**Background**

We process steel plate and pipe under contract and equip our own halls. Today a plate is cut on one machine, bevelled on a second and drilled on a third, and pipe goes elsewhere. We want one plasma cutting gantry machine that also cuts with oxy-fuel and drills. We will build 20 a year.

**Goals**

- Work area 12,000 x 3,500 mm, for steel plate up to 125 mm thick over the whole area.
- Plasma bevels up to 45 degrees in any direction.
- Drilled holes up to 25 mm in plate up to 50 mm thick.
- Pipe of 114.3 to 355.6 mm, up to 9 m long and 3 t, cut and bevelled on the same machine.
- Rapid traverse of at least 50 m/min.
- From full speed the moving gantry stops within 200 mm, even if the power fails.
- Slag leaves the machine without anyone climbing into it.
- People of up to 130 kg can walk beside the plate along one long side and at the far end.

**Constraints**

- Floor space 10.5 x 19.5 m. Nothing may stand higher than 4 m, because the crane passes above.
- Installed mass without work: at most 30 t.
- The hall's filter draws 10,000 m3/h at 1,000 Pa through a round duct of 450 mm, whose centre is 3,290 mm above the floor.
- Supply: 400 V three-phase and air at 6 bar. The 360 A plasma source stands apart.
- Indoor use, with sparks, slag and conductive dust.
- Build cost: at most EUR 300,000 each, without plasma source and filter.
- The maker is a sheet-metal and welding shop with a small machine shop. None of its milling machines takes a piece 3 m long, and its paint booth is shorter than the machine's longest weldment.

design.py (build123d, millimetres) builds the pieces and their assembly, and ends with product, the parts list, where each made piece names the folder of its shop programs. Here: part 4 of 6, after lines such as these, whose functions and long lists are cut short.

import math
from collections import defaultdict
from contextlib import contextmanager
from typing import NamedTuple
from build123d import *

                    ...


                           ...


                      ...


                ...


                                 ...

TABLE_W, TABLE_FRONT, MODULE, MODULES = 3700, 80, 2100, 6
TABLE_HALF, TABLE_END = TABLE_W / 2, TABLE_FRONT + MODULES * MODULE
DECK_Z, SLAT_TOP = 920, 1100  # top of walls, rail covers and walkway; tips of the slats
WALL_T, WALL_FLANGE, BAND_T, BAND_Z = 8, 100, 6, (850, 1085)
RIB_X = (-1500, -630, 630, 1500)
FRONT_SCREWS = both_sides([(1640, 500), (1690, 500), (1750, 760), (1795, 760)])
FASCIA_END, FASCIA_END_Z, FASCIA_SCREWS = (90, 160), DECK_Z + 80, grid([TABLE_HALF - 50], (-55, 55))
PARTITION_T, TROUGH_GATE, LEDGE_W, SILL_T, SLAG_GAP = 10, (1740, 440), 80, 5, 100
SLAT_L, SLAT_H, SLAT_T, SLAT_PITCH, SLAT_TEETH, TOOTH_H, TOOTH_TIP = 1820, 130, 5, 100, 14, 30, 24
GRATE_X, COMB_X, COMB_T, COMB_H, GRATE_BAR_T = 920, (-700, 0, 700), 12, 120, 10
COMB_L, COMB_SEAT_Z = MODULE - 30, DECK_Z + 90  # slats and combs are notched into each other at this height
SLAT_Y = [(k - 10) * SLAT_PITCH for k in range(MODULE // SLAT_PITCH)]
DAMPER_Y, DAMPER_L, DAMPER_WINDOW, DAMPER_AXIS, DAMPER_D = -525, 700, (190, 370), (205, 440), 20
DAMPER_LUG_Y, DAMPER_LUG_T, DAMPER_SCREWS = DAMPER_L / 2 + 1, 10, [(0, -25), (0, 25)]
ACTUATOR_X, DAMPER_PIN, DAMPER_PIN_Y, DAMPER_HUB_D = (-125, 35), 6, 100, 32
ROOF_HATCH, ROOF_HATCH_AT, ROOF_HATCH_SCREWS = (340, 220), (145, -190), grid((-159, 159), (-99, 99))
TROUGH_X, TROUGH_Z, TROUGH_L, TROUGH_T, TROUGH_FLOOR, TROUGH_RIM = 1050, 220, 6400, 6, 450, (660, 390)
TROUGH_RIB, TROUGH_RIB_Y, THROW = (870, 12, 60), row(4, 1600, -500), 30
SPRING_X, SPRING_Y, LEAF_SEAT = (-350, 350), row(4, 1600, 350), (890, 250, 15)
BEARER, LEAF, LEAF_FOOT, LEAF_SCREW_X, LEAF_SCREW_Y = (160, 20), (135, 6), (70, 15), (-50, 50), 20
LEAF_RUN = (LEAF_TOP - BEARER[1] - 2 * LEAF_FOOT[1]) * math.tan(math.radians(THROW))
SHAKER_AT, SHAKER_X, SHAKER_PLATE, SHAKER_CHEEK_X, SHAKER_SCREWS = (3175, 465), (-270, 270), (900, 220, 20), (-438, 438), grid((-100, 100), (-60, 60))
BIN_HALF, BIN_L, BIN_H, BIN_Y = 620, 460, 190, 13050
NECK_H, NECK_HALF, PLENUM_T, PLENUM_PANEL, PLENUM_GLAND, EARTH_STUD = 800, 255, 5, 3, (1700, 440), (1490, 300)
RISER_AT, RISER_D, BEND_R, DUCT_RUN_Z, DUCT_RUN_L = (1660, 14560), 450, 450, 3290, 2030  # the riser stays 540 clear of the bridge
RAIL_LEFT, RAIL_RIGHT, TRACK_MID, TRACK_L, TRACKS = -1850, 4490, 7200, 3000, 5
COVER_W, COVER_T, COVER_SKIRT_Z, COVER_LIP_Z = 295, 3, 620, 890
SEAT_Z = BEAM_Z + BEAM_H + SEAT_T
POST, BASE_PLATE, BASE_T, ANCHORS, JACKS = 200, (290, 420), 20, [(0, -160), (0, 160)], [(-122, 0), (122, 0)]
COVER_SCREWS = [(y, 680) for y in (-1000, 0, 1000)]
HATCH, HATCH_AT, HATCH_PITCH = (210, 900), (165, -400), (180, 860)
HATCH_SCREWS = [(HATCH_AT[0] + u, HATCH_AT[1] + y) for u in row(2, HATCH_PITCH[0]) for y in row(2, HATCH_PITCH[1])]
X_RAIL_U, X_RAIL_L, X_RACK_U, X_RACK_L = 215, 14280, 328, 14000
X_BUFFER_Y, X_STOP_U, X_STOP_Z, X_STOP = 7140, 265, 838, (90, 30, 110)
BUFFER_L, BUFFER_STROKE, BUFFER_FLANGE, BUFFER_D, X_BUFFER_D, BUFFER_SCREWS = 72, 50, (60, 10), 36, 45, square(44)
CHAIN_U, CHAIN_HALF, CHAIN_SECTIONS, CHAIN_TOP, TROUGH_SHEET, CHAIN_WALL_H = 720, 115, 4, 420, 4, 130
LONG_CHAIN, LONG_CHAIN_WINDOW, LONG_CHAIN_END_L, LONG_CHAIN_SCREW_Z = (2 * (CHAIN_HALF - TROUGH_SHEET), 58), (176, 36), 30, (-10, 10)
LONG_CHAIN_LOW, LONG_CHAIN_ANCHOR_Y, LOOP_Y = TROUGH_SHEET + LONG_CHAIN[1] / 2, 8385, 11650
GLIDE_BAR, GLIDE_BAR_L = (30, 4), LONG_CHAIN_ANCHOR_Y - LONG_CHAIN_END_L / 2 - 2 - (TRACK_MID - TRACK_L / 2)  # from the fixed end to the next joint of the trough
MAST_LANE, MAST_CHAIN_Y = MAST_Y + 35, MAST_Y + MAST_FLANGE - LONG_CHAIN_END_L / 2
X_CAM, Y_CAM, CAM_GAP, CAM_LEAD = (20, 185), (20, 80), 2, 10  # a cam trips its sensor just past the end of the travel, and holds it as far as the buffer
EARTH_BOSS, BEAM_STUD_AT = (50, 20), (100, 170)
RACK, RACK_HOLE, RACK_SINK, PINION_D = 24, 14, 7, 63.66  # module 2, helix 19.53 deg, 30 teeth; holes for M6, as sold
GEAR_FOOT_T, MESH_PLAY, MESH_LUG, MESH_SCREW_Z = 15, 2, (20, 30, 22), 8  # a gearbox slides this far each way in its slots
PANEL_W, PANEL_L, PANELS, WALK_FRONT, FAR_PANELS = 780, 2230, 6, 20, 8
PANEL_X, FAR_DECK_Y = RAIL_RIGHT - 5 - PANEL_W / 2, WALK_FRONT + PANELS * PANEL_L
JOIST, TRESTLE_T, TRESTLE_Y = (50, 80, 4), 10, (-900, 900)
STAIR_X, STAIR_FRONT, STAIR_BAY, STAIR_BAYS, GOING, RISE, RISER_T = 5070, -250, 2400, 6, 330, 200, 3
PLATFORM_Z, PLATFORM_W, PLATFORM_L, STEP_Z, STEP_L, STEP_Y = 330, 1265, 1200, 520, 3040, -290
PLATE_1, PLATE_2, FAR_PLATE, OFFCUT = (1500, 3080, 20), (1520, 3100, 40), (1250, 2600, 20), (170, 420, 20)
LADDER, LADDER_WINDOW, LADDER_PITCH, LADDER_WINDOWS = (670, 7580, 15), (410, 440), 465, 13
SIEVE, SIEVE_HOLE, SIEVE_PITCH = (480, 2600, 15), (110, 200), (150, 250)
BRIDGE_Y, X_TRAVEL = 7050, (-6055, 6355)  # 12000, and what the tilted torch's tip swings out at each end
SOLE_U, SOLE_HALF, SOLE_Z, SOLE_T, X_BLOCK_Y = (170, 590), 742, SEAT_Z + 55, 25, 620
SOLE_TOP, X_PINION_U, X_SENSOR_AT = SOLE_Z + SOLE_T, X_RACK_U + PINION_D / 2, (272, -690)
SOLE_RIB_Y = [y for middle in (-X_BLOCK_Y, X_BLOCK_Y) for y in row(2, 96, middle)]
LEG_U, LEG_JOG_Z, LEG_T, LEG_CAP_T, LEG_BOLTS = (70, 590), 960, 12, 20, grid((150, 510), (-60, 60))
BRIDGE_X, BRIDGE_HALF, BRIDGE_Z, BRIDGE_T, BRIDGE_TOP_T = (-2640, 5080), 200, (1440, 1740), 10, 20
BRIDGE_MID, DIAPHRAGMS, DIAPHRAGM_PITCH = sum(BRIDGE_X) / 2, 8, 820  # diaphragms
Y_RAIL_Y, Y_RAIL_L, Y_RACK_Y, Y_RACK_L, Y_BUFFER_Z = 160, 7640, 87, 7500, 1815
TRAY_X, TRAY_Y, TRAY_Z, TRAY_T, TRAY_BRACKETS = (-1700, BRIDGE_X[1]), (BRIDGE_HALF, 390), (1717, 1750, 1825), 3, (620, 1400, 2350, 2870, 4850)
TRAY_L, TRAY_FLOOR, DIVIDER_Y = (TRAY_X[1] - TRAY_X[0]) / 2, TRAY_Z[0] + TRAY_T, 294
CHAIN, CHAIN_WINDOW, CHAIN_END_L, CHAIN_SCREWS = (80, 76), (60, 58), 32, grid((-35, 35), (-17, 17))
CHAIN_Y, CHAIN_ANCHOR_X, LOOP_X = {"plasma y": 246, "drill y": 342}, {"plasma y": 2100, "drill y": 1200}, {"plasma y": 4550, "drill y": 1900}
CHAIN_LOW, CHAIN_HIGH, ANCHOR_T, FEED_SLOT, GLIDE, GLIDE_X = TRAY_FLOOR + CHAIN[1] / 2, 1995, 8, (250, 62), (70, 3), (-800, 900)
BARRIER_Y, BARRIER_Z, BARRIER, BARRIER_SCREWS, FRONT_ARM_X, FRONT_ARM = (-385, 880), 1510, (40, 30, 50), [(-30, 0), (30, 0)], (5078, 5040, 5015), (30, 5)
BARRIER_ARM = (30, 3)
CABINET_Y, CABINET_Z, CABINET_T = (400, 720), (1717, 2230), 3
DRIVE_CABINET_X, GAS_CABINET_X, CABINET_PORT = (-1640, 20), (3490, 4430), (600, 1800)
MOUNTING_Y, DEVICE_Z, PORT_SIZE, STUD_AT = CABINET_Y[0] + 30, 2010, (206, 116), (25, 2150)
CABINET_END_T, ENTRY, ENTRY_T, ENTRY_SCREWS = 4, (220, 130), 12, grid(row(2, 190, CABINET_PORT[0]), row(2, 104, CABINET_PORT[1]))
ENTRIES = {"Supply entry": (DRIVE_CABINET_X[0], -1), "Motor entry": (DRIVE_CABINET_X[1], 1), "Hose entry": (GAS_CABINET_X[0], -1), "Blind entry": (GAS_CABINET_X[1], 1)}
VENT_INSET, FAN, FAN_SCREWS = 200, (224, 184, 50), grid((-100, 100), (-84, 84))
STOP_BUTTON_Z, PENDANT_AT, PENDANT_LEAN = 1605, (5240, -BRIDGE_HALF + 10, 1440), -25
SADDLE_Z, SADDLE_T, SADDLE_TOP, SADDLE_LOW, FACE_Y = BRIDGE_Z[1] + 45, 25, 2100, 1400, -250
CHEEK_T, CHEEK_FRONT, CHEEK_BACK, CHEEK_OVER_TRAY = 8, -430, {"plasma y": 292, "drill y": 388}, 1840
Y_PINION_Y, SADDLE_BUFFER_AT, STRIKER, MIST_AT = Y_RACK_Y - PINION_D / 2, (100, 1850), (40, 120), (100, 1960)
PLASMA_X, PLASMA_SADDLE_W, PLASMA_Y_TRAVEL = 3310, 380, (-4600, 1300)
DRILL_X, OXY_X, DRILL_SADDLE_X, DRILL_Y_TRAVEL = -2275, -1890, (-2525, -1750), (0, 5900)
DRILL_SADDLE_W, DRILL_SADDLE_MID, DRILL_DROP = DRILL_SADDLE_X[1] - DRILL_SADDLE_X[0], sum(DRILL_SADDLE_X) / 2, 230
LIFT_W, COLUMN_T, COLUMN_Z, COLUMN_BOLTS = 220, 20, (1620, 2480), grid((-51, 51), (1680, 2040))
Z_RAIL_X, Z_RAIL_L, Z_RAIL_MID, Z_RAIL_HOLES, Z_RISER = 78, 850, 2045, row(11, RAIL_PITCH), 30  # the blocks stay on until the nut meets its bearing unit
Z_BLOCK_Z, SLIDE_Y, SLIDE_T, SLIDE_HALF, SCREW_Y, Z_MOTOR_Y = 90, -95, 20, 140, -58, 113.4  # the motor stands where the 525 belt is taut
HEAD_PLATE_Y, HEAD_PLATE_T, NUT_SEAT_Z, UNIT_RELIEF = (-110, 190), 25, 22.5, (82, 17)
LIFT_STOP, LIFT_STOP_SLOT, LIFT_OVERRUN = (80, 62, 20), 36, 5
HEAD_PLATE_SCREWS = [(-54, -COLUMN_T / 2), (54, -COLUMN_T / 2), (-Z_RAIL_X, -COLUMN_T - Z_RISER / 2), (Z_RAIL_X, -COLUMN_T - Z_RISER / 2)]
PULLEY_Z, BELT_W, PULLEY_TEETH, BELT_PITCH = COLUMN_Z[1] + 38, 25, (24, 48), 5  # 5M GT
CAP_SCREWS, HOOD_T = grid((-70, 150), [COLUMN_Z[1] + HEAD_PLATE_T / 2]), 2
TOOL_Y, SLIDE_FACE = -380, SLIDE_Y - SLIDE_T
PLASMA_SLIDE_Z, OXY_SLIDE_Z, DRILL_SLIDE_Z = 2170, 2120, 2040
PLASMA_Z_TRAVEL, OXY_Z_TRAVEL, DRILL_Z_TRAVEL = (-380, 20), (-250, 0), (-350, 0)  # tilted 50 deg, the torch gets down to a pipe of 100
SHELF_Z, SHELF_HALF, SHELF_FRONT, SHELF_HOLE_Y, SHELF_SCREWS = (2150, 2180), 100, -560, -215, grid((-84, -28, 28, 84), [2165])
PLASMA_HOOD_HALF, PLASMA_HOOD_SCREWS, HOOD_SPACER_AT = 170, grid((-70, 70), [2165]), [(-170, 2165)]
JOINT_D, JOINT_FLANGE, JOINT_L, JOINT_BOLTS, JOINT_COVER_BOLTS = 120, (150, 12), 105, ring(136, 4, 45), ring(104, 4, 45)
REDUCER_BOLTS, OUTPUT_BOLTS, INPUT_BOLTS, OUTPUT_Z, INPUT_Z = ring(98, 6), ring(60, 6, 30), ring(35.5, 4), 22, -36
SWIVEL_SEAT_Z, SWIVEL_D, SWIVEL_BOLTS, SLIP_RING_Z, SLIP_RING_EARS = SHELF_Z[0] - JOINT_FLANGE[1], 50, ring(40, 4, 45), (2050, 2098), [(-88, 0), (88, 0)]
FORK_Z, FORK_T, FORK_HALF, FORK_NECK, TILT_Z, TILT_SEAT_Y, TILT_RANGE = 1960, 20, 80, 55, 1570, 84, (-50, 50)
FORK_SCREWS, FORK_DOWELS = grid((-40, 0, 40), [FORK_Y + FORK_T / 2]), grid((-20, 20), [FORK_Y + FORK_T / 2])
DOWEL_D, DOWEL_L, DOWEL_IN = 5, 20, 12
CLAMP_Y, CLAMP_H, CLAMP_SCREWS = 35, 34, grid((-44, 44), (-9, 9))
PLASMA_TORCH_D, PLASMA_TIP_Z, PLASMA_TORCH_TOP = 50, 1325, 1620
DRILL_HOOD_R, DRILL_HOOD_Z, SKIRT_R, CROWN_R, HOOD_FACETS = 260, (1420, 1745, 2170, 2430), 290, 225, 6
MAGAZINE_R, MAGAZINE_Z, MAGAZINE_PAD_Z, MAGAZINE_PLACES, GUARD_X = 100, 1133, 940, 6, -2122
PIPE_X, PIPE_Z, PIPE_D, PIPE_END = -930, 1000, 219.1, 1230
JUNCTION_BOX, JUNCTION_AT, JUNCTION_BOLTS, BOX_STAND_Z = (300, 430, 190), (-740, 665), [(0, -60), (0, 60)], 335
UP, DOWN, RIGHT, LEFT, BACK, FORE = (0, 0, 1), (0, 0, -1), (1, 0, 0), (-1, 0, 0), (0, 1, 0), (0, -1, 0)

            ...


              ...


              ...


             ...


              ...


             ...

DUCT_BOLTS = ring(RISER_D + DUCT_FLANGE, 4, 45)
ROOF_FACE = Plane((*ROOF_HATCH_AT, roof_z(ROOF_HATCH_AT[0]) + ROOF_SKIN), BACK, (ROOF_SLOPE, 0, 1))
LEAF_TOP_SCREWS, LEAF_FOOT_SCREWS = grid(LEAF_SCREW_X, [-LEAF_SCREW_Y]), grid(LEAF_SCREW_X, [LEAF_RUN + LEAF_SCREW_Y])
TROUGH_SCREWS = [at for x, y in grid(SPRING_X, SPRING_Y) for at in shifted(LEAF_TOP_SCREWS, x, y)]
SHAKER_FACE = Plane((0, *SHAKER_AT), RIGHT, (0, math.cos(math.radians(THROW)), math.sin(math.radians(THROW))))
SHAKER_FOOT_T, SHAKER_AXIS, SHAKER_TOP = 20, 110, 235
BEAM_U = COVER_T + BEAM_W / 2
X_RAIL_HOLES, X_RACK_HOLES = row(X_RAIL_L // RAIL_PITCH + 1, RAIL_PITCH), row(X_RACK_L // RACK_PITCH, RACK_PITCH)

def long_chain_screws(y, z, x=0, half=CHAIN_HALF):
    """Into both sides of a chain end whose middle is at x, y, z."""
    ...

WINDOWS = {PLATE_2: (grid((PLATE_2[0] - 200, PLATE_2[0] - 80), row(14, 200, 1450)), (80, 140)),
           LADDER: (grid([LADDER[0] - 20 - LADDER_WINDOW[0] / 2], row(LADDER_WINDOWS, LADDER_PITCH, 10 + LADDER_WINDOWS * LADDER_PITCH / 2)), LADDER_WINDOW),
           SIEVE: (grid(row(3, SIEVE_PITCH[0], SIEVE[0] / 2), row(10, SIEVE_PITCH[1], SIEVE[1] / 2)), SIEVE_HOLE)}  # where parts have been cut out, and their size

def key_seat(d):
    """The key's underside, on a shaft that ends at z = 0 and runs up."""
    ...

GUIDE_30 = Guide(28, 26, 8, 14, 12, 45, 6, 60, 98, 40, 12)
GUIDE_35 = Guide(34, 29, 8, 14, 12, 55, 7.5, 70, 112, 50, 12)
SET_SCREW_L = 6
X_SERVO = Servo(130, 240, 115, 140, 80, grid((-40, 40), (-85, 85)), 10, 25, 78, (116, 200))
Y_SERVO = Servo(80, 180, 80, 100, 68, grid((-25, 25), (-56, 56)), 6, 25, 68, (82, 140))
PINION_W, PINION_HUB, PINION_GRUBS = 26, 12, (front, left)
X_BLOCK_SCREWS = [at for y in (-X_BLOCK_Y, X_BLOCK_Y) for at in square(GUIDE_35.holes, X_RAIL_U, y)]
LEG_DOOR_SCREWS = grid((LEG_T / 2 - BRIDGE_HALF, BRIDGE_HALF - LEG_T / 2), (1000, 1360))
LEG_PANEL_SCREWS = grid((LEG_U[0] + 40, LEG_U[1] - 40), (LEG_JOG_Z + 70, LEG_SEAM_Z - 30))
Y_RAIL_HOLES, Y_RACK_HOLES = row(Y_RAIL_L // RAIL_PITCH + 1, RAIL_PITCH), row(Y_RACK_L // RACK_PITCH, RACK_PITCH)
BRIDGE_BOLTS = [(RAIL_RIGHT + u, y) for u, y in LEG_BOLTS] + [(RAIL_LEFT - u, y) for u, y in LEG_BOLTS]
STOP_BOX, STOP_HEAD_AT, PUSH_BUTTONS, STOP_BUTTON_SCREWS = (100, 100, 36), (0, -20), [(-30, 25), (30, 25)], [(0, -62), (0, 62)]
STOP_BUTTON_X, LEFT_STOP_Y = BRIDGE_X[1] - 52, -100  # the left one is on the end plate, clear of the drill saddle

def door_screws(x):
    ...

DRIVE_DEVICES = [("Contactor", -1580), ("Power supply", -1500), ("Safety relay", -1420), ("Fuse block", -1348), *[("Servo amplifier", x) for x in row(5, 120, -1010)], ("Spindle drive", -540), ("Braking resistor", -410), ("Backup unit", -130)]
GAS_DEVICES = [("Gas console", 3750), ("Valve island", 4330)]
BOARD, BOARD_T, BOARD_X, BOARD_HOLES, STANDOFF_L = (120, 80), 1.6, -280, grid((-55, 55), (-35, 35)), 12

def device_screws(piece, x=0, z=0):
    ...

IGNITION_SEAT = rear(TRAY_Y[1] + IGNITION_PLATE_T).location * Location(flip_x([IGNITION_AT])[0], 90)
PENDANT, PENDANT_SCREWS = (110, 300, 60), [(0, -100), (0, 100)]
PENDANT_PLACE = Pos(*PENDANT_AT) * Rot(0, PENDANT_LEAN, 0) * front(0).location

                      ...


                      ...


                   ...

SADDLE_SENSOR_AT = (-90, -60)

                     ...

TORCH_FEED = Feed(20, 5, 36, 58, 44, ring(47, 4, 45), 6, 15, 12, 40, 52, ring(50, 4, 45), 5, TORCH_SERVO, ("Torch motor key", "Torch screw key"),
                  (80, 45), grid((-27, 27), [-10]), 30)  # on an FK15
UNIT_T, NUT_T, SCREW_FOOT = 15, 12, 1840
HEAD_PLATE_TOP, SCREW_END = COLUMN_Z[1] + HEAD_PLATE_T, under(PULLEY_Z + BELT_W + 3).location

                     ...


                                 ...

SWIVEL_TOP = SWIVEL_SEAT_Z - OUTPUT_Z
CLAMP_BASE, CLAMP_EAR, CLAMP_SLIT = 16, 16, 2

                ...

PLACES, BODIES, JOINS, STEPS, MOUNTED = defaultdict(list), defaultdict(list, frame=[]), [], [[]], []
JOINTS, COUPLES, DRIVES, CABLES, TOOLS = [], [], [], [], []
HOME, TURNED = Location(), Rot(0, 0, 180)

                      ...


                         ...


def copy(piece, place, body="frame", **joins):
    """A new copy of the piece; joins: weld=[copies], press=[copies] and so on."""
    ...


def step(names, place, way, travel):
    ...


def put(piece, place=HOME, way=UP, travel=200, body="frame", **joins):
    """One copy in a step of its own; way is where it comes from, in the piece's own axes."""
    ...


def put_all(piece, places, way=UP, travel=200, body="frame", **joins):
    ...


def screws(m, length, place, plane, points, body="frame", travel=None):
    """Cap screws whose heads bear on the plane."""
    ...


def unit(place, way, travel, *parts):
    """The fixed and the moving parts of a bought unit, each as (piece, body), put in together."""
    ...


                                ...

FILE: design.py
@contextmanager
def bench(name, place=HOME, way=UP, travel=500, path=()):
    """What is put inside is built aside, and fitted as one; path: its moves from its place outward, if it takes more than one."""
    STEPS.append([])
    yield
    steps = STEPS.pop()
    STEPS[-1].append({"group": name, "steps": steps})
    if path:
        STEPS[-1].append({"put": [f"@{name}"], "path": [heading(place, move) for move in path]})
    else:
        step([f"@{name}"], place, way, travel)


def joint(name, kind, on, place, at, axis, travel=None, **more):
    """The joint moves the body of the same name."""
    JOINTS.append({"name": name, "type": kind, "on": on, "moves": name, "at": point(place, at), "axis": heading(place, axis), **({"range": list(travel)} if travel else {}), **more})


def drive(name, by, rated, peak, speed, brake=False):
    DRIVES.append({"joint": name, "by": by, "rated": rated, "peak": peak, "speed": speed, "brake": brake})


TABLE = Pos(TABLE_HALF, 0, 0)
MODULE_PLACES = [TABLE * Pos(0, TABLE_FRONT + (k + 0.5) * MODULE, 0) for k in range(MODULES)]
ZONE_WALL_Y = [TABLE_FRONT + PARTITION_T / 2, *[TABLE_FRONT + k * MODULE for k in range(1, MODULES)], TABLE_END - PARTITION_T / 2]
SHAKERS = [TABLE * Pos(side * TROUGH_X + x, TABLE_FRONT + 20 + 1.5 * TROUGH_L, 0) * SHAKER_FACE.location for side, x in grid((-1, 1), SHAKER_X)]
RAILS = {"right": Pos(RAIL_RIGHT, TRACK_MID, 0), "left": Pos(RAIL_LEFT, TRACK_MID, 0) * TURNED}


def build_damper(place, name, wall):
    axis = place * Pos(DAMPER_AXIS[0], DAMPER_Y, DAMPER_AXIS[1])
    face = axis * Pos(0, DAMPER_LUG_Y + DAMPER_LUG_T, 0)
    with bench(name):
        shaft = put("Damper shaft", axis, body=name)
        put("Damper flap", axis, RIGHT, 40, name, weld=[shaft])
        for side in (-1, 1):
            put("Damper lug", axis * Pos(0, side * (DAMPER_LUG_Y + DAMPER_LUG_T / 2), 0), (0, side, 0), weld=[wall])
        motor = unit(face, BACK, 150, ("Damper actuator", "frame"), ("Damper actuator hub", name))
        screws(6, 20, face, front(-DAMPER_LUG_T), DAMPER_SCREWS)
        put("Damper pin", face * Pos(0, DAMPER_PIN_Y, 0), travel=40, body=name, press=[shaft])
    joint(name, "hinge", "frame", axis, (0, 0, 0), BACK, (0, 60))
    drive(name, motor, 40, 40, 90)  # a suction of 1000 Pa pulls the flap open with 19 N m

def build_table():
    channels, duct_walls, roofs = [], [], []
    for k, place in enumerate(MODULE_PLACES):
        with bench(f"duct section {k + 1}", travel=900):
            channels.append(put("Duct channel", place, weld=channels[-1:]))
            duct_walls.append(put("Duct wall", place, weld=channels[-1:]))
            build_damper(place, f"damper {k + 1}", duct_walls[-1])
            roofs.append(put("Duct roof", place, weld=[channels[-1], duct_walls[-1]]))
            put("Roof hatch", place * ROOF_FACE.location)
            screws(5, 8, place * ROOF_FACE.location, top(COVER_T), ROOF_HATCH_SCREWS)
    MOUNTED.extend(channels)
    for side in (-1, 1):
        troughs = []
        for y, wall in zip(ZONE_WALL_Y[1:], duct_walls if side > 0 else channels):
            put("Zone sill", TABLE * Pos(0, y - SILL_T / 2, 0) * Rot(0, 0, 90 - 90 * side), BACK, weld=[wall])
        for k in range(2):
            y = TABLE_FRONT + 20 + (k + 0.5) * TROUGH_L
            place = TABLE * Pos(side * TROUGH_X, y, 0)
            for dy in [at + LEAF_RUN + LEAF_SCREW_Y for at in SPRING_Y]:
                wall = (duct_walls if side > 0 else channels)[int((y + dy - TABLE_FRONT) // MODULE)]
                MOUNTED.append(put("Trough bearer", place * Pos(0, dy, 0) * Rot(0, 0, 90 - 90 * side), RIGHT, weld=[wall]))
            put_all("Leaf spring", [place * Pos(*at) for at in grid(SPRING_X, SPRING_Y)], travel=30)
            screws(12, 30, place, top(BEARER[1] + LEAF_FOOT[1]), [at for x, dy in grid(SPRING_X, SPRING_Y) for at in shifted(LEAF_FOOT_SCREWS, x, dy)])
            with bench(f"trough {side:+} {k + 1}", place, (side * 0.8, 0, 0.6), 600):
                troughs.append(put("Trough", place, weld=troughs[-1:]))
                put_all("Trough rib", [place * Pos(0, dy, 0) for dy in TROUGH_RIB_Y], DOWN, weld=troughs[-1:])
                put_all("Leaf seat", [place * Pos(0, dy, 0) for dy in SPRING_Y], DOWN, weld=troughs[-1:])
                if k:
                    cheeks = put_all("Shaker cheek", [place * Pos(x, 0, 0) for x in SHAKER_CHEEK_X], weld=troughs[-1:])
                    put("Shaker plate", place * SHAKER_FACE.location, weld=cheeks)
            screws(12, 35, place, top(TROUGH_Z + TROUGH_T), TROUGH_SCREWS)
    partitions = []
    for k, y in enumerate(ZONE_WALL_Y):
        partitions.append(put("Zone wall" if k else "Front zone wall", TABLE * Pos(0, y, 0), travel=1000, weld=roofs[max(k - 1, 0):k + 1]))
        put("Grate ledge", TABLE * Pos(0, max(TABLE_FRONT + LEDGE_W / 2, min(y, TABLE_END - LEDGE_W / 2)), 0), weld=partitions[-1:])
        if k < MODULES:
            partitions.append(put("Partition", MODULE_PLACES[k], travel=1000, weld=[roofs[k]]))
    MOUNTED.extend(partitions)
    walls = []
    for turn in (HOME, TURNED):
        for k, place in enumerate(MODULE_PLACES):
            with bench(f"side wall {len(walls) + 1}", place * turn, RIGHT, 200):
                walls.append(put("Side wall", place * turn, RIGHT, weld=partitions[2 * k:2 * k + 3]))
                put_all("Trough lip", [place * turn * Pos(0, end * MODULE / 4, 0) for end in (-1, 1)], LEFT, weld=walls[-1:])
    wall = put("Front wall", TABLE, FORE, weld=[walls[0], walls[MODULES]])
    screws(10, 16, TABLE, front(TABLE_FRONT - WALL_T), FRONT_SCREWS)
    for place, behind in zip([place * turn for turn in (HOME, TURNED) for place in MODULE_PLACES], walls):
        put("Side band", place, RIGHT, weld=[behind])
    put_all("Fascia end", [TABLE * Pos(0, 0, FASCIA_END_Z) * Rot(0, turn, 0) for turn in (0, 180)], weld=[wall])
    put("Fascia", TABLE)
    screws(8, 12, TABLE, front(0), both_sides(shifted(FASCIA_SCREWS, 0, FASCIA_END_Z)))
    brackets = put_all("Step bracket", [TABLE * Pos(x, 0, 0) for x in RIB_X], FORE, weld=[wall])
    nosing = put("Step nosing", TABLE, FORE, weld=brackets)
    put("Step plate", TABLE * Pos(0, (STEP_Y + TABLE_FRONT - WALL_T) / 2, STEP_Z), FORE, 500, weld=[nosing])
    put_all("Wall rib", [TABLE * Pos(x, 0, 0) for x in RIB_X], FORE, weld=[wall])
    neck = [put("Duct neck", TABLE * Pos(0, (TABLE_END + FAR_DECK_Y) / 2, 0) * turn, travel=900, weld=partitions[-1:]) for turn in (HOME, TURNED)]
    put("End band", TABLE * Pos(0, TABLE_END, 0), weld=partitions[-1:])
    put("Neck floor", TABLE, BACK, weld=neck)
    mouth = put("Plenum front", HOME, BACK, weld=neck)
    plenum = put("Plenum", HOME, BACK, weld=[mouth])
    put("Riser ring", Pos(*RISER_AT, DECK_Z), DOWN, weld=[plenum])
    put("Plenum floor", HOME, BACK, weld=[plenum])
    end = put("Plenum end", HOME, BACK, weld=[plenum])
    lug = rear(FAR_DECK_Y + PANEL_L).location * Pos(*flip_x([EARTH_STUD])[0])
    put("Earth boss", lug, weld=[end])
    screws(12, 20, lug, top(EARTH_BOSS[1]), [(0, 0)])  # the lug under its head is left off
    MOUNTED.extend([*neck, plenum])
    for place in SHAKERS:
        put("Unbalance motor", place)
        screws(12, 40, place, top(SHAKER_FOOT_T), SHAKER_SCREWS)
    for side in (-1, 1):
        place = TABLE * Pos(side * TROUGH_X, BIN_Y, 0)
        with bench(f"slag bin {side:+}", place, (side, 0, 0), 1500):
            pan = put("Bin pan", place)
            for turn in (HOME, TURNED):
                put("Bin end", place * turn, RIGHT, weld=[pan])
        MOUNTED.append(pan)  # it only stands on the floor


def build_grates():
    """The slats of each grate, as {(x, y) of its middle: copy}."""
    slats = {}
    for k, module in enumerate(MODULE_PLACES):
        for side in (-1, 1):
            place = module * Pos(side * GRATE_X, 0, 0)
            with bench(f"grate {k + 1} {side:+}"):
                ends = [place * Pos(0, end * (COMB_L + GRATE_BAR_T) / 2, 0) for end in (-1, 1)]
                bar = put("Grate bar", ends[0])
                combs = put_all("Comb", [place * Pos(x, 0, 0) for x in COMB_X], weld=[bar], rests=[f"Partition-{k + 1}", f"Grate ledge-{k + 1}", f"Grate ledge-{k + 2}"])
                put("Grate bar", ends[1], weld=combs)
            places = [place * Pos(0, y, 0) for y in SLAT_Y]
            slats.update(zip([(p.position.X, p.position.Y) for p in places], put_all("Slat", places, rests=combs)))
    return slats


def lay_work(slats):
    for piece, size, x, y, turn in (("Near plate", PLATE_1, 15, 370, 0), ("Thick plate", PLATE_2, 430, 3540, 3), ("Plate skeleton", LADDER, 2820, 270, 1),
                                    ("Offcut", OFFCUT, 1540, 110, -4), ("Offcut", OFFCUT, 1760, 100, -2), ("Far plate", FAR_PLATE, 15, 10020, 0), ("Far skeleton", SIEVE, 1300, 10020, 0)):
        place, windows = Location((x, y, SLAT_TOP), turn), WINDOWS.get(size, ([], (0, 0)))

        def bears(tooth):
            u, v, _ = (place.inverse() * Pos(*tooth)).position
            return 0 < u < size[0] and 5 < v < size[1] - 5 and not any(abs(u - a) < windows[1][0] / 2 and abs(v - b) < windows[1][1] / 2 + 5 for a, b in windows[0])

        teeth = {name: sum(bears((sx + dx, sy)) for dx in row(SLAT_TEETH, SLAT_L / SLAT_TEETH)) for (sx, sy), name in slats.items() if abs(sy - y - size[1] / 2) < size[1]}
        # a plate lies on every slat beneath it; only some of them are named
        beneath = [name for name, count in teeth.items() if count]
        put(piece, place, rests=[beneath[0], beneath[-1]] if size == LADDER else [name for name in beneath if teeth[name] >= 0.75 * max(teeth.values())])


def build_exhaust():
    foot, bend = Pos(*RISER_AT, DECK_Z), Pos(*RISER_AT, DUCT_RUN_Z - BEND_R)
    run = bend * Plane((BEND_R, 0, BEND_R), BACK, RIGHT).location
    box = bend * Pos(BEND_R + DUCT_RUN_L, 0, BEND_R)
    put("Duct riser", foot)
    screws(8, 20, foot, top(5), DUCT_BOLTS)
    put("Duct bend", bend)
    screws(8, 16, bend, under(-5), DUCT_BOLTS)
    put("Duct run", run)
    screws(8, 16, run, top(5), DUCT_BOLTS)
    with bench("silencer", box, RIGHT):
        flange = put("Silencer flange", box)
        shell = put("Silencer shell", box, RIGHT, weld=[flange])
        put("Silencer shell", box * Rot(180, 0, 0), UP, weld=[flange, shell])
    screws(8, 16, run, under(DUCT_RUN_L - 5), DUCT_BOLTS)
    MOUNTED.append(shell)  # the filter's duct, which the hall's roof carries, holds this end


def fit_buffer(place, body="frame", piece="Buffer"):
    put(piece, place, travel=110, body=body)
    screws(6, 20, place, top(BUFFER_FLANGE[1]), BUFFER_SCREWS, body)


def build_rail_beam(side):
    """The beam with its rail and rack; gives the rack's copy."""
    track, half = RAILS[side], TRACKS * TRACK_L / 2
    feet = [track * Pos(BEAM_U, max(250 - half, min(y, half - 250)), 0) for y in row(TRACKS + 1, TRACK_L)]
    plates = put_all("Base plate", feet)
    MOUNTED.extend(plates)
    k, end = (-1, 1) if side == "right" else (0, -1)
    put("Earth stud", feet[k] * Pos(BEAM_STUD_AT[0], end * BEAM_STUD_AT[1], BASE_T), weld=[plates[k]])
    posts = [put("Beam post", place, weld=[plate]) for place, plate in zip(feet, plates)]
    beams, seats = [], []
    for k, y in enumerate(row(TRACKS, TRACK_L)):
        place = track * Pos(0, y, 0)
        beams.append(put("Rail beam", place, weld=posts[k:k + 2]))
        seats.append(put("Odd rail seat" if k % 2 else "Rail seat", place, weld=beams[-1:]))
        put("Rail apron", place, RIGHT, weld=beams[-1:])
    put_all("Screw M16x35", [place * Pos(*at, 35) for place in feet for at in JACKS], travel=40)
    stops = []
    for end in (-1, 1):
        put("Beam end", track * Pos(0, end * (half + 4), 0), (0, end, 0), weld=[beams[-1 if end > 0 else 0]])
        stop = track * Pos(X_STOP_U, end * (X_BUFFER_Y + BUFFER_L), 0) * Rot(0, 0, 90 - 90 * end) * Pos(-X_STOP_U, 0, 0)
        put("X stop", stop, weld=[seats[-1 if end > 0 else 0]])
        cam_y = X_SENSOR_AT[1] + end * ((X_TRAVEL[1] - X_TRAVEL[0]) / 2 + CAM_LEAD + X_CAM[1] / 2)
        put("X cam", track * Pos(X_SENSOR_AT[0], cam_y, SEAT_Z), weld=[seats[int((cam_y + half) // TRACK_L)]])
        stops.append(stop * front(0).location * Pos(X_STOP_U, X_STOP_Z))
    for stop in stops:
        fit_buffer(stop, piece="X buffer")
    rail, toothed = (track * Pos(u, 0, SEAT_Z) * Rot(0, 0, 90) for u in (X_RAIL_U, X_RACK_U))
    blocks = [copy("X block", Pos(0, BRIDGE_Y - TRACK_MID + y, 0) * rail, "gantry") for y in (-X_BLOCK_Y, X_BLOCK_Y)]
    step([copy("X rail", rail), *blocks], rail, UP, 200)
    # every hole of a rail or rack has its screw; here and on the bridge and lifts only a share of them is drawn
    screws(8, 30, rail, top(GUIDE_35.rail_h - GUIDE_35.sink), grid(X_RAIL_HOLES[1::4], [0]))
    name = put("X rack", toothed)
    screws(6, 30, toothed, top(RACK - RACK_SINK), grid(X_RACK_HOLES[1::5], [RACK_HOLE]))
    return name


def cover_rail_beam(side):
    for k, y in enumerate(row(TRACKS, TRACK_L)):
        place, hatch = RAILS[side] * Pos(0, y, 0), side == "right" and k == 0
        if hatch:
            with bench("hatch cover", place, LEFT, 320):
                cover = put("Hatch cover", place)
                put_all("Hatch nut strip", [place * Pos(HATCH_AT[0], HATCH_AT[1] + y) * under(DECK_Z - COVER_T).location for y in row(2, HATCH_PITCH[1])], travel=20, weld=[cover])
        else:
            put("Rail cover", place, LEFT, 320)
        screws(8, 12, place, left(0), COVER_SCREWS)
        if hatch:
            put("Hatch", place)
            screws(5, 12, place, top(DECK_Z + COVER_T), HATCH_SCREWS)


FEED_BOX = Plane((RAIL_LEFT - CHAIN_U - CHAIN_HALF - 200, BRIDGE_Y, BOX_STAND_Z), FORE, LEFT).location
GAS_POINT = Pos(0, 450, 0) * FEED_BOX
TABLE_BOX = Plane((PLENUM_GLAND[0] - 100, FAR_DECK_Y + PANEL_L + 200, BOX_STAND_Z), LEFT, BACK).location


def fit_long_chain_end(place, y, z, way, body):
    put("Long chain end", place * Pos(RAIL_LEFT - CHAIN_U, y, z), way, 100, body)
    for plane, points in long_chain_screws(y, z, RAIL_LEFT - CHAIN_U):
        screws(6, 16, place, plane, points, body)


def build_supply():
    """The boxes at which the hall's cables and hoses end, and the long chain's trough."""
    troughs = [put("Chain trough", RAILS["left"] * Pos(CHAIN_U, y, 0)) for y in row(TRACKS, TRACK_L)[:CHAIN_SECTIONS]]
    MOUNTED.extend(troughs)
    for trough, y in zip(troughs[-2:], row(2, GLIDE_BAR_L, TRACK_L / 2)):
        put_all("Glide bar", [RAILS["left"] * Pos(u, y, TROUGH_SHEET + LONG_CHAIN[1]) for u in row(2, LONG_CHAIN[0] - GLIDE_BAR[0], CHAIN_U)], weld=[trough])
    fit_long_chain_end(HOME, LONG_CHAIN_ANCHOR_Y, LONG_CHAIN_LOW, UP, "frame")
    for piece, place in (("Junction box", FEED_BOX), ("Table box", TABLE_BOX), ("Gas point", GAS_POINT)):
        MOUNTED.append(put("Box stand", place))
        put(piece, place)
        screws(8, 20, place, under(-8), JUNCTION_BOLTS)


def build_deck(kind, place, w, z, trestle_y, way):
    """A panel of two trestles, joists and the tread plate; the wide ones have a third joist in the middle."""
    with bench(f"{kind.lower()} panel {len(PLACES[kind + ' plate']) + 1}", place, way, 1000):
        legs = put_all(f"{kind} trestle", [place * Pos(0, y, 0) for y in trestle_y])
        joists = put_all(f"{kind} joist", [place * turn * Pos(w / 2 - 10, 0, z) for turn in (HOME, TURNED)] + [place * Pos(JOIST[0] / 2, 0, z)] * (w > PANEL_W), weld=legs)
        put(f"{kind} plate", place * Pos(0, 0, z), weld=joists)
    MOUNTED.extend(legs)


def build_decks():
    for k in range(PANELS):
        build_deck("Deck", Pos(PANEL_X, WALK_FRONT + (k + 0.5) * PANEL_L, 0), PANEL_W, DECK_Z, TRESTLE_Y, UP)
    for k in sorted(set(range(FAR_PANELS)) - {PLENUM_PANEL}):
        build_deck("Deck", Pos(PANEL_X - k * PANEL_W, FAR_DECK_Y + PANEL_L / 2, 0), PANEL_W, DECK_Z, TRESTLE_Y, UP)
    for x in row(3, PLATFORM_W, TABLE_HALF):
        build_deck("Platform", Pos(x, TABLE_FRONT - WALL_T - 2 - PLATFORM_L / 2, 0), PLATFORM_W, PLATFORM_Z, (-450, 450), FORE)
    for k in range(STAIR_BAYS):
        place = Pos(STAIR_X, STAIR_FRONT + (k + 0.5) * STAIR_BAY, 0)
        stringers = put_all("Stringer", [place * Pos(0, y, 0) for y in (0, *TRESTLE_Y)], RIGHT)
        MOUNTED.extend(stringers)
        for n in (3, 2, 1):
            edge = place * Pos(n * GOING, 0, (4 - n) * RISE)
            riser = put("Stair riser", edge, RIGHT, weld=stringers)
            put("Stair plate", edge * Pos(-GOING / 2, 0, 0), RIGHT, 400, weld=[riser])
    put("Stair cheek", Pos(STAIR_X, STAIR_FRONT + STAIR_BAYS * STAIR_BAY + 3, 0), BACK, weld=[riser])


GANTRY = Pos(0, BRIDGE_Y, 0)
CARRIAGES = {"right": Pos(RAIL_RIGHT, BRIDGE_Y, 0), "left": Pos(RAIL_LEFT, BRIDGE_Y, 0) * TURNED}
SADDLES = {"plasma y": GANTRY * Pos(PLASMA_X, 0, 0), "drill y": GANTRY * Pos(DRILL_SADDLE_MID, 0, 0)}
LIFTS = {"plasma z": GANTRY * Pos(PLASMA_X, FACE_Y, 0), "oxy z": GANTRY * Pos(OXY_X, FACE_Y, 0), "drill z": GANTRY * Pos(DRILL_X, FACE_Y, 0)}
HEAD, DRILL = LIFTS["plasma z"] * Pos(0, TOOL_Y, 0), LIFTS["drill z"] * Pos(0, TOOL_Y, 0)
SWIVEL_SEAT, TILT_SEAT = HEAD * under(SWIVEL_SEAT_Z).location, HEAD * Plane((0, TILT_SEAT_Y, TILT_Z), RIGHT, FORE).location
CHAIN_ANCHORS = {saddle: GANTRY * right(x).location * Pos(CHAIN_Y[saddle], CHAIN_LOW) for saddle, x in CHAIN_ANCHOR_X.items()}
BARRIER_X = [x + side * (12 + BARRIER_ARM[0] / 2) for x, side in zip(BRIDGE_X, (-1, 1))]
PIPE = Pos(PIPE_X, 0, 0)
PINION_RATIO = 360 / (math.pi * PINION_D)  # degrees a millimetre


def couple(follows, leads, between, **how): COUPLES.append({"follows": follows, "drive": leads, "between": between, **how})


def fit_key(piece, d, end, body):
    put(piece, end * key_seat(d), travel=15, body=body)


def set_screw(place, side, shaft, z, body, travel=15):
    put("Set screw", place * side(-shaft / 2 - SET_SCREW_L).location * Pos(0, z), travel=travel, body=body)


def fit_mesh_lug(servo, face, body, plate):
    """Beside the edge of the gearbox's foot that faces away from the rack, which is the face's +x."""
    edge = face * Pos(servo.foot[0] / 2, 0, 0)
    put("Mesh lug", edge * Pos(3 * MESH_PLAY, 0, 0), body=body, weld=[plate])
    screws(8, 30, edge, right(30), [(0, MESH_SCREW_Z)], body)


def pinion_drive(axis, servo, face, body, name, path):
    """A geared servo with its pinion goes in from above, is pushed into mesh and screwed down; gives the motor's copies and the pinion."""
    end = face * Pos(0, 0, -servo.shaft_l)
    with bench(f"{name} drive", face, path=path):
        motor = unit(face, UP, 100, (f"{axis} motor", body), (f"{axis} motor shaft", name))
        fit_key("Pinion key", servo.shaft, end, name)
        wheel = put(f"{axis} pinion", end, DOWN, 60, name)
        for side in PINION_GRUBS:
            set_screw(end, side, servo.shaft, PINION_W + PINION_HUB / 2, name)
    bolts = [copy(f"Screw M{servo.screw}x{40 if servo.screw > 6 else 35}", face * Pos(*at, GEAR_FOOT_T), body) for at in servo.bolts]
    STEPS[-1].append({"put": bolts, "path": [heading(face, move) for move in path]})
    joint(name, "hinge", body, face, (0, 0, 0), UP)
    return motor, wheel


def build_carriage(side, rack_copy):
    place, g, name = CARRIAGES[side], "gantry", f"{side} pinion"
    fore, face = 1 if side == "left" else -1, place * Pos(X_PINION_U, 0, SOLE_TOP)
    with bench(f"{side} carriage"):
        sole = put("Sole plate", place, body=g)
        put_all("Sole rib", [place * Pos(0, y, 0) for y in SOLE_RIB_Y], body=g, weld=[sole])
        fit_mesh_lug(X_SERVO, face, g, sole)
        box = put("Sole box", place, body=g, weld=[sole])
        plates = [put(piece, place * Pos(0, end * (BRIDGE_HALF - LEG_T / 2), 0), body=g, weld=[box]) for piece, end in (("Leg front", fore), ("Leg back", -fore))]
        put("Leg side", place, LEFT, body=g, weld=plates)
        put("Leg cap", place, body=g, weld=plates)
        ends = put_all("Foot end", [place * Pos(0, end * (SOLE_HALF + 4), 0) for end in (-1, 1)], body=g, weld=[sole, box])
        cover = put("Foot cover", place, RIGHT, 400, g, weld=ends)
        if side == "left":
            put("Magazine pad", DRILL * Pos(0, MAGAZINE_R, 0), body=g, weld=[cover])
            put("Magazine guard", GANTRY, FORE, body=g, weld=plates[:1])
            put("Chain mast", GANTRY, LEFT, body=g, weld=[cover])
            fit_long_chain_end(GANTRY, MAST_CHAIN_Y, CHAIN_TOP, BACK, g)
        put("Home sensor", place * Pos(*X_SENSOR_AT, SOLE_TOP), travel=60, body=g)
    screws(8, 35, place, top(SOLE_TOP), X_BLOCK_SCREWS, g)
    motor, wheel = pinion_drive("X", X_SERVO, face, g, name, [(0, 0, 170), (400, 0, 0)])
    put("Leg door", place, RIGHT, body=g)
    screws(6, 12, place, right(LEG_U[1] + 3), LEG_DOOR_SCREWS, g)
    if side == "right":
        put("Leg panel", place * Pos(0, -BRIDGE_HALF, 0), FORE, body=g)
        screws(5, 12, place, front(-BRIDGE_HALF - 3), LEG_PANEL_SCREWS, g)
    couple(name, g, [wheel, rack_copy], ratio=PINION_RATIO * (1 if side == "right" else -1), unit=True)
    return motor


def build_cabinet(kind, x, brackets):
    g = "gantry"
    with bench(f"{kind.lower()} cabinet"):
        shell = put(f"{kind} cabinet", GANTRY, body=g, weld=brackets)
        put_all("Door nut plate", [GANTRY * front(CABINET_Y[1] - CABINET_T).location * Pos(*at) for at in door_screws(x)], travel=20, body=g, weld=[shell])
        panel = put(f"{kind} panel", GANTRY, LEFT, 1800, g)
        for end, way in ((x[0] - CABINET_END_T / 2, LEFT), (x[1] + CABINET_END_T / 2, RIGHT)):
            put("Cabinet end", GANTRY * Pos(end, 0, 0), way, body=g, weld=[shell, panel])
        put("Earth stud", GANTRY * rear(MOUNTING_Y).location * Pos(-x[0] - STUD_AT[0], STUD_AT[1]), travel=20, body=g, weld=[panel])


def equip_cabinet(kind, x, devices):
    g, panel = "gantry", GANTRY * rear(MOUNTING_Y).location
    for piece, at in devices:
        put(piece, panel * Pos(-at, DEVICE_Z), travel=320, body=g)
        screws(5, 8, panel, top(3), device_screws(piece, -at, DEVICE_Z), g, 320)
    if kind == "Drive":
        board = panel * Pos(-BOARD_X, DEVICE_Z)
        put_all("Standoff", [board * Pos(*at) for at in BOARD_HOLES], travel=320, body=g)
        put("IO board", board * Pos(0, 0, STANDOFF_L), travel=320, body=g)
        screws(3, 6, board, top(STANDOFF_L + BOARD_T), BOARD_HOLES, g)
    for name, (end, side) in ENTRIES.items():
        if end in x:
            put(name, GANTRY, RIGHT if side > 0 else LEFT, 20, g)
            face = end + side * (CABINET_END_T + ENTRY_T)
            screws(4, 16, GANTRY, *((right(face), ENTRY_SCREWS) if side > 0 else (left(face), flip_x(ENTRY_SCREWS))), g)
    with bench(f"{kind.lower()} door", GANTRY, BACK, 200):
        door, inside = put(f"{kind} cabinet door", GANTRY, BACK, body=g), GANTRY * front(CABINET_Y[1]).location
        put("Earth stud", inside * Pos(x[0] + STUD_AT[0], STUD_AT[1]), body=g, weld=[door])
        if kind == "Drive":
            for piece, at in (("Filter fan", x[1] - VENT_INSET), ("Exit filter", x[0] + VENT_INSET)):
                put(piece, inside * Pos(at, DEVICE_Z), body=g)
                screws(5, 10, inside * Pos(at, DEVICE_Z), under(-2), FAN_SCREWS, g)
    screws(5, 10, GANTRY, rear(CABINET_Y[1] + 2), flip_x(door_screws(x)), g)


def fit_chain_end(place, body):
    put("Chain end", place, travel=40, body=body)
    screws(5, 40, place, top(CHAIN_END_L), CHAIN_SCREWS, body)


def fit_stop_button(place, body):
    buttons = [("Stop button head", STOP_HEAD_AT), *[("Push button", at) for at in PUSH_BUTTONS]]
    step([copy("Stop button", place, body), *[copy(piece, place * Pos(*at, STOP_BOX[2]), body) for piece, at in buttons]], place, UP, 100)
    screws(5, 12, place, top(4), STOP_BUTTON_SCREWS, body)


def fit_optic(piece, place, x, y, body):
    """Barriers look to the left, and reflectors to the right."""
    seat = place * (right(x).location * Pos(y, BARRIER_Z) if piece == "Reflector" else left(x).location * Pos(-y, BARRIER_Z))
    put(piece, seat, travel=20, body=body)
    screws(4, 10, seat, top(4), BARRIER_SCREWS, body)


def build_bridge():
    g, cabinets = "gantry", (("Drive", DRIVE_CABINET_X, DRIVE_DEVICES), ("Gas", GAS_CABINET_X, GAS_DEVICES))
    with bench("bridge", travel=1000):
        channel = put("Bridge channel", GANTRY, body=g)
        put_all("Diaphragm", [GANTRY * Pos(x, 0, 0) for x in row(DIAPHRAGMS, DIAPHRAGM_PITCH, BRIDGE_MID)], travel=300, body=g, weld=[channel])
        lid = put("Bridge top", GANTRY, body=g, weld=[channel])
        cams = (DRILL_SADDLE_MID + DRILL_Y_TRAVEL[0] - CAM_LEAD - Y_CAM[1] / 2, PLASMA_X + PLASMA_Y_TRAVEL[1] + CAM_LEAD + Y_CAM[1] / 2)
        put_all("Y cam", [GANTRY * Pos(x + SADDLE_SENSOR_AT[0], SADDLE_SENSOR_AT[1], BRIDGE_Z[1]) * Rot(0, 0, 90) for x in cams], body=g, weld=[lid])
        ends = [GANTRY * Pos(BRIDGE_X[0], 0, 0) * TURNED, GANTRY * Pos(BRIDGE_X[1], 0, 0)]
        plates = [put("Bridge end", end, RIGHT, body=g, weld=[channel, lid]) for end in ends]
        put("Pendant arm", GANTRY, RIGHT, body=g, weld=plates[1:])
        brackets = [put_all("Cabinet bracket", [GANTRY * Pos(at, 0, 0) for at in (x[0] + 150, x[1] - 150)], BACK, body=g, weld=[channel]) for _, x, _ in cabinets]
        small = put_all("Tray bracket", [GANTRY * Pos(x, 0, 0) for x in TRAY_BRACKETS], BACK, body=g, weld=[channel])
        put("Ignition plate", GANTRY, BACK, body=g, weld=small[2:4])
        for piece, saddle, beneath in (("Chain tray", "drill y", small[:2]), ("Right chain tray", "plasma y", small[2:])):
            with bench(piece.lower()):
                tray = put(piece, GANTRY, body=g, weld=[lid, *beneath])
                put("Chain anchor", CHAIN_ANCHORS[saddle], BACK, body=g, weld=[tray])
                if saddle == "drill y":
                    put("Chain divider", GANTRY * Pos(TRAY_X[0], 0, 0), body=g, weld=[tray])
                    put("Chain glide", GANTRY * Pos(GLIDE_X[0], CHAIN_Y[saddle], TRAY_FLOOR + GLIDE[0] / 2), body=g, weld=[tray])
        for x, plate in zip(BARRIER_X, plates):
            put("Barrier arm", GANTRY * Pos(x, 0, BARRIER_Z), BACK, 250, g, weld=[plate])
        put("Front barrier arm", GANTRY, FORE, body=g, weld=[channel])
        for (kind, x, _), pair in zip(cabinets, brackets):
            build_cabinet(kind, x, pair)
    screws(16, 30, GANTRY, top(BRIDGE_Z[0] + BRIDGE_T), BRIDGE_BOLTS, g, 400)
    for y in (-Y_RAIL_Y, Y_RAIL_Y):
        rail = GANTRY * Pos(BRIDGE_MID, y, BRIDGE_Z[1])
        blocks = [copy("Y block", SADDLES[name] * Pos(x, y, BRIDGE_Z[1]), name) for name, w in (("plasma y", PLASMA_SADDLE_W), ("drill y", DRILL_SADDLE_W)) for x, by in saddle_blocks(w) if by == y]
        step([copy("Y rail", rail, g), *blocks], rail, UP, 600)
        in_view = [x for x in Y_RAIL_HOLES[::2] if all(abs(BRIDGE_MID + x - at.position.X) > 0.6 * GUIDE_30.block_l for at in PLACES["Y block"])]
        screws(8, 30, rail, top(GUIDE_30.rail_h - GUIDE_30.sink), grid(in_view, [0]), g)
    toothed = GANTRY * Pos(BRIDGE_MID, Y_RACK_Y, BRIDGE_Z[1])
    rack_copy = put("Y rack", toothed, body=g)
    screws(6, 30, toothed, top(RACK - RACK_SINK), grid(Y_RACK_HOLES[2::5], [RACK_HOLE]), g)
    for end in ends:
        fit_buffer(end * left(0).location * Pos(0, Y_BUFFER_Z), g)
    for anchor in CHAIN_ANCHORS.values():
        fit_chain_end(anchor, g)
    put("Ignition unit", GANTRY * IGNITION_SEAT, body=g)
    screws(5, 8, GANTRY * IGNITION_SEAT, top(3), device_screws("Ignition unit"), g)
    fit_optic("Reflector", GANTRY, BARRIER_X[0] + BARRIER_ARM[0] / 2, BARRIER_Y[1], g)
    fit_optic("Light barrier", GANTRY, BARRIER_X[1] - BARRIER_ARM[0] / 2, BARRIER_Y[1], g)
    fit_optic("Light barrier", GANTRY, FRONT_ARM_X[-1], BARRIER_Y[0], g)
    fit_stop_button(ends[0] * right(12).location * Pos(-LEFT_STOP_Y, STOP_BUTTON_Z), g)
    fit_stop_button(GANTRY * front(-BRIDGE_HALF).location * Pos(STOP_BUTTON_X, STOP_BUTTON_Z), g)
    put("Grommet", GANTRY * rear(BRIDGE_HALF).location * Pos(-STOP_BUTTON_X, STOP_BUTTON_Z), travel=20, body=g, press=[channel])
    put("Pendant", GANTRY * PENDANT_PLACE, body=g)
    screws(6, 16, GANTRY * PENDANT_PLACE, under(-6), PENDANT_SCREWS, g)
    for cabinet in cabinets:
        equip_cabinet(*cabinet)
    return rack_copy


def build_saddle(kind, w, travel, rack_copy, **more):
    name = f"{kind.lower()} y"
    place, pinion_name = SADDLES[name], f"{kind.lower()} pinion"
    joint(name, "slide", "gantry", place, (0, -Y_RAIL_Y, SADDLE_Z), RIGHT, travel, **more)
    with bench(f"{name} saddle", travel=800):
        base = put(f"{kind} saddle base", place, body=name)
        fit_mesh_lug(Y_SERVO, place * y_motor_face(w) * TURNED, name, base)
        face = put(f"{kind} saddle face", place, FORE, body=name, weld=[base])
        for side in (-1, 1):
            cheek = put("Plasma cheek" if kind == "Plasma" else "Saddle cheek", place * Pos(side * (w + CHEEK_T) / 2, 0, 0), (side, 0, 0), body=name, weld=[base, face])
        outside = place * left(-w / 2 - CHEEK_T).location
        if kind == "Plasma":  # its own buffer rides between the saddles
            fit_buffer(outside * Pos(*flip_x([SADDLE_BUFFER_AT])[0]), name)
            put("Striker", place * right(w / 2 + CHEEK_T).location * Pos(0, Y_BUFFER_Z), body=name, weld=[cheek])
            fit_optic("Light barrier", place, -w / 2 - CHEEK_T, BARRIER_Y[0], name)
        else:
            put("Striker", place * right(w / 2 + CHEEK_T).location * Pos(*SADDLE_BUFFER_AT), body=name, weld=[cheek])
            put("Hood rib", GANTRY * Pos(DRILL_X + DRILL_HOOD_R - HOOD_T - CHEEK_T / 2, 0, 0), FORE, body=name, weld=[face])
            put("Mist unit", outside * Pos(*flip_x([MIST_AT])[0]), body=name)
            screws(5, 10, outside, top(3), flip_x(device_screws("Mist unit", *MIST_AT)), name)
        fit_optic("Reflector", place, w / 2 + CHEEK_T, BARRIER_Y[0], name)
        fit_chain_end(place * right(w / 2 + CHEEK_T).location * Pos(CHAIN_Y[name], CHAIN_HIGH), name)
        put("Home sensor", place * Pos(*SADDLE_SENSOR_AT, SADDLE_Z + SADDLE_T), travel=350, body=name)
    screws(8, 35, place, top(SADDLE_Z + SADDLE_T), saddle_screws(w), name)
    motor, wheel = pinion_drive("Y", Y_SERVO, place * y_motor_face(w), name, pinion_name, [(0, 0, 400)])
    put(f"{kind} saddle lid", place, body=name)
    screws(4, 10, place, top(SADDLE_TOP + HOOD_T), lid_screws(w), name)
    couple(pinion_name, name, [wheel, rack_copy], ratio=PINION_RATIO, unit=True)
    drive(name, motor, 680, 2000, 933, True)  # 2.4 N m x 10 x 0.9 on the pinion

def build_lift(name, kind, f, on, slide_z, travel, drop=0, **more):
    """Column, rails, screw, belt and motor; gives the motor's copies."""
    place, screw, rotor = LIFTS[name] * Pos(0, 0, -drop), f"{name} screw", f"{name} rotor"
    axis, level = place * Pos(0, SCREW_Y, 0), slide_z + drop
    joint(name, "slide", on, place, (0, SLIDE_Y, level), UP, travel, **more)
    with bench(f"{name} column", place, FORE):
        column = put("Lift column", place, body=on)
        put_all("Rail riser", [place * Pos(x, 0, 0) for x in (-Z_RAIL_X, Z_RAIL_X)], FORE, body=on, weld=[column])
        nut_foot = level + Z_BLOCK_Z + NUT_SEAT_Z - max(f.block[1], 2 * f.d)
        put("Lift stop", place * Pos(0, 0, nut_foot + travel[0] - LIFT_OVERRUN), FORE, body=on, weld=[column])
        rails = [place * Plane((x, -COLUMN_T - Z_RISER, Z_RAIL_MID), UP, FORE).location for x in (-Z_RAIL_X, Z_RAIL_X)]
        for rail in rails:
            step([copy("Z rail", rail, on)], rail, UP, 100)
            screws(8, 30, rail, top(GUIDE_30.rail_h - GUIDE_30.sink), grid(Z_RAIL_HOLES[::2], [0]), on)
    screws(10, 40, place, front(-COLUMN_T), COLUMN_BOLTS, on, 120)
    put_all("Z block", [rail * Pos(level + dz - Z_RAIL_MID, 0, 0) for rail in rails for dz in (-Z_BLOCK_Z, Z_BLOCK_Z)], RIGHT, 600, name)
    with bench(f"{name} feed", place, UP, 800):
        put(f"{kind} head plate", place, body=on)
        bearing = unit(axis, DOWN, 80, (f"{kind} bearing unit", on), (f"{kind} bearing core", screw))
        screws(f.unit_screw, 30, axis, under(COLUMN_Z[1] - UNIT_T), f.unit_bolts, on)
        nut_place = axis * Pos(0, 0, level + Z_BLOCK_Z)
        with bench(f"{name} screw and nut", place, DOWN, 120):
            spindle, nut = step([copy(f"{kind} ball screw", axis, screw, press=bearing[1:]), copy(f"{kind} ball nut", nut_place, name)], axis, UP, 100)  # the unit's lock nut holds it
            put(f"{kind} nut block", nut_place, DOWN, 600, name)
            screws(f.nut_screw, 25, nut_place, top(NUT_SEAT_Z + NUT_T), f.nut_bolts, name)
        face = place * Plane((0, Z_MOTOR_Y, COLUMN_Z[1]), BACK, DOWN).location
        motor = unit(face, UP, 100, (f"{kind} lift motor", on), (f"{kind} lift motor shaft", rotor))
        screws(8, 40, face, under(-HEAD_PLATE_T), f.servo.bolts, on)
        fit_key(f.keys[0], f.servo.shaft, face * Pos(0, 0, -f.servo.shaft_l), rotor)
        fit_key(f.keys[1], f.end, axis * SCREW_END, screw)
        hubs = place * Pos(0, Z_MOTOR_Y, PULLEY_Z) * Rot(0, 0, 90), axis * Pos(0, 0, PULLEY_Z)
        small, large = put(f"{kind} motor pulley", hubs[0], travel=50, body=rotor), put(f"{kind} screw pulley", hubs[1], travel=50, body=screw)
        set_screw(hubs[0], front, f.servo.shaft, BELT_W / 2, rotor, 20)
        set_screw(hubs[1], front, f.end, BELT_W / 2, screw, 40)
        belt = copy("Timing belt", axis * Pos(0, 0, PULLEY_Z), on)
        STEPS[-1].append({"put": [belt], "in_place": "wound"})  # it is endless, and is walked over the large pulley's flange
    screws(8, 40, place, top(HEAD_PLATE_TOP), HEAD_PLATE_SCREWS, on)
    with bench(f"{name} cap"):
        cap = put("Belt cap", place, body=on)
        for side in (-1, 1):
            put("Belt cap side", place * Pos(side * (LIFT_W + HOOD_T) / 2, 0, 0), (side, 0, 0), body=on, weld=[cap])
    screws(5, 10, place, right(LIFT_W / 2 + HOOD_T), CAP_SCREWS, on)
    screws(5, 10, place, left(-LIFT_W / 2 - HOOD_T), flip_x(CAP_SCREWS), on)
    joint(screw, "hinge", on, axis, (0, 0, COLUMN_Z[1]), UP)
    joint(rotor, "hinge", on, place, (0, Z_MOTOR_Y, COLUMN_Z[1]), UP)
    couple(screw, name, [spindle, nut], ratio=-360 / f.lead, unit=True)
    couple(rotor, screw, [small, large], belt=belt)
    return motor


def screw_slide(name, z, f=TORCH_FEED):
    screws(8, 30, LIFTS[name], front(SLIDE_FACE), slide_screws(z), name)
    screws(8, f.block_screw_l, LIFTS[name], front(SLIDE_FACE), nut_screws(z, f), name)


def build_head_joint(name, place, on):
    """Housing, reducer, frameless motor, rotor shaft, encoder, bearing and cover."""
    rotor = f"{name} rotor"
    with bench(f"{name} joint", place, UP, 200):
        housing = put("Joint housing", place, body=on)
        stator = put("Joint stator", place, DOWN, 100, on, glue=[housing])
        _, output, wave = unit(place, UP, 100, ("Reducer housing", on), ("Reducer output", name), ("Reducer input", rotor))
        screws(4, 20, place, top(10), REDUCER_BOLTS, on)
        with bench(f"{name} rotor set", place, DOWN, 120):
            shaft = put("Rotor shaft", place, body=rotor)
            magnets = put("Joint rotor", place, DOWN, 100, rotor, glue=[shaft])
            put("Encoder ring", place, DOWN, 100, rotor, glue=[shaft])
        screws(3, 10, place, under(INPUT_Z - 5), INPUT_BOLTS, rotor, 90)
        with bench(f"{name} cover set", place, DOWN, 60):
            cover = put("Joint cover", place, body=on)
            outer, inner = unit(place, UP, 40, ("Rotor bearing outer", on), ("Rotor bearing inner", rotor))
            put("Encoder head", place, UP, 40, on, glue=[cover])
        join("press", outer, cover)  # both rings are light fits, set with retaining compound
        join("press", inner, shaft)
        screws(4, 20, place, under(-117), JOINT_COVER_BOLTS, on)
    screws(6, 30, place, top(0), JOINT_BOLTS, on)
    joint(rotor, "hinge", on, place, (0, 0, 0), UP)
    couple(rotor, name, [wave, output], ratio=-100, unit=True)
    drive(name, [stator, magnets], 67, 157, 130)


def clamp_torch(kind, d, place, torch_place, body, screw_l):
    collar = put(f"{kind} clamp", place, FORE, 100, body)
    screws(6, screw_l, place, front(CLAMP_Y - CLAMP_BASE), CLAMP_SCREWS, body)
    torch = put(f"{kind} torch", torch_place, DOWN if kind == "Plasma" else UP, 220, body, clamp=[collar])
    screws(6, 30, place, right(CLAMP_EAR), [(pinch_y(d), 0)], body)
    return torch


def build_plasma_head():
    z, place = "plasma z", LIFTS["plasma z"]
    drive(z, build_lift(z, "Torch", TORCH_FEED, "plasma y", PLASMA_SLIDE_Z, PLASMA_Z_TRAVEL), 5000, 7000, 100, True)  # 2.4 N m x 2 on a lead of 5
    with bench("plasma slide", place, FORE):
        put("Plasma slide", place, body=z)
        put("Head shelf", place, FORE, body=z)
        screws(8, 40, place, rear(SLIDE_Y), SHELF_SCREWS, z)
    screw_slide(z, PLASMA_SLIDE_Z)
    swivel, tilt = SWIVEL_SEAT, TILT_SEAT
    joint("swivel", "hinge", z, swivel, (0, 0, 0), UP)
    build_head_joint("swivel", swivel, z)
    with bench("swivel shaft", HEAD, DOWN):
        shaft = put("Swivel shaft", HEAD, body="swivel")
        put("Lead tube", HEAD, body="swivel", glue=[shaft])
    screws(5, 16, HEAD, under(SWIVEL_TOP - 8), OUTPUT_BOLTS, "swivel")
    unit(HEAD, DOWN, 400, ("Slip ring", z), ("Slip ring rotor", "swivel"))
    screws(5, 70, HEAD, under(SLIP_RING_Z[1] - 8), SLIP_RING_EARS, z)
    set_screw(HEAD, front, SWIVEL_D, SLIP_RING_Z[0] + 6, "swivel")
    with bench("fork", HEAD, DOWN, 100):
        arm = put("Fork side", HEAD, body="swivel")
        put_all("Dowel", [HEAD * Pos(*at, FORK_Z - DOWEL_IN) for at in FORK_DOWELS], travel=30, body="swivel", press=[arm])
        put("Fork top", HEAD, body="swivel")
        screws(6, 35, HEAD, top(FORK_Z + FORK_T), FORK_SCREWS, "swivel")
    screws(5, 25, HEAD, under(FORK_Z), SWIVEL_BOLTS, "swivel")
    joint("tilt", "hinge", "swivel", tilt, (0, 0, 0), UP, TILT_RANGE)
    build_head_joint("tilt", tilt, "swivel")
    put("Collision mount", tilt, body="tilt")
    screws(5, 16, tilt, top(OUTPUT_Z + 8), OUTPUT_BOLTS, "tilt")
    torch = clamp_torch("Plasma", PLASMA_TORCH_D, HEAD * Pos(0, 0, TILT_Z), HEAD, "tilt", 25)
    spacers = place * right(SHELF_HALF).location * Pos(*HOOD_SPACER_AT[0]), place * left(-SHELF_HALF).location * Pos(*flip_x(HOOD_SPACER_AT)[0])
    for spacer in spacers:
        put("Hood spacer", spacer, travel=20, body=z)
    with bench("plasma hood", place, FORE):
        hood = put("Plasma hood", place, body=z)
        for side in (-1, 1):
            put("Plasma hood side", place * Pos(side * (PLASMA_HOOD_HALF + HOOD_T / 2), 0, 0), (side, 0, 0), body=z, weld=[hood])
    screws(5, 10, place, front(SHELF_FRONT - HOOD_T), PLASMA_HOOD_SCREWS, z)
    for spacer in spacers:
        screws(5, 10, spacer, top(PLASMA_HOOD_HALF + HOOD_T - SHELF_HALF), [(0, 0)], z)
    TOOLS.append({"on": torch, "at": point(HEAD, (0, 0, PLASMA_TIP_Z)), "payload_kg": 5})
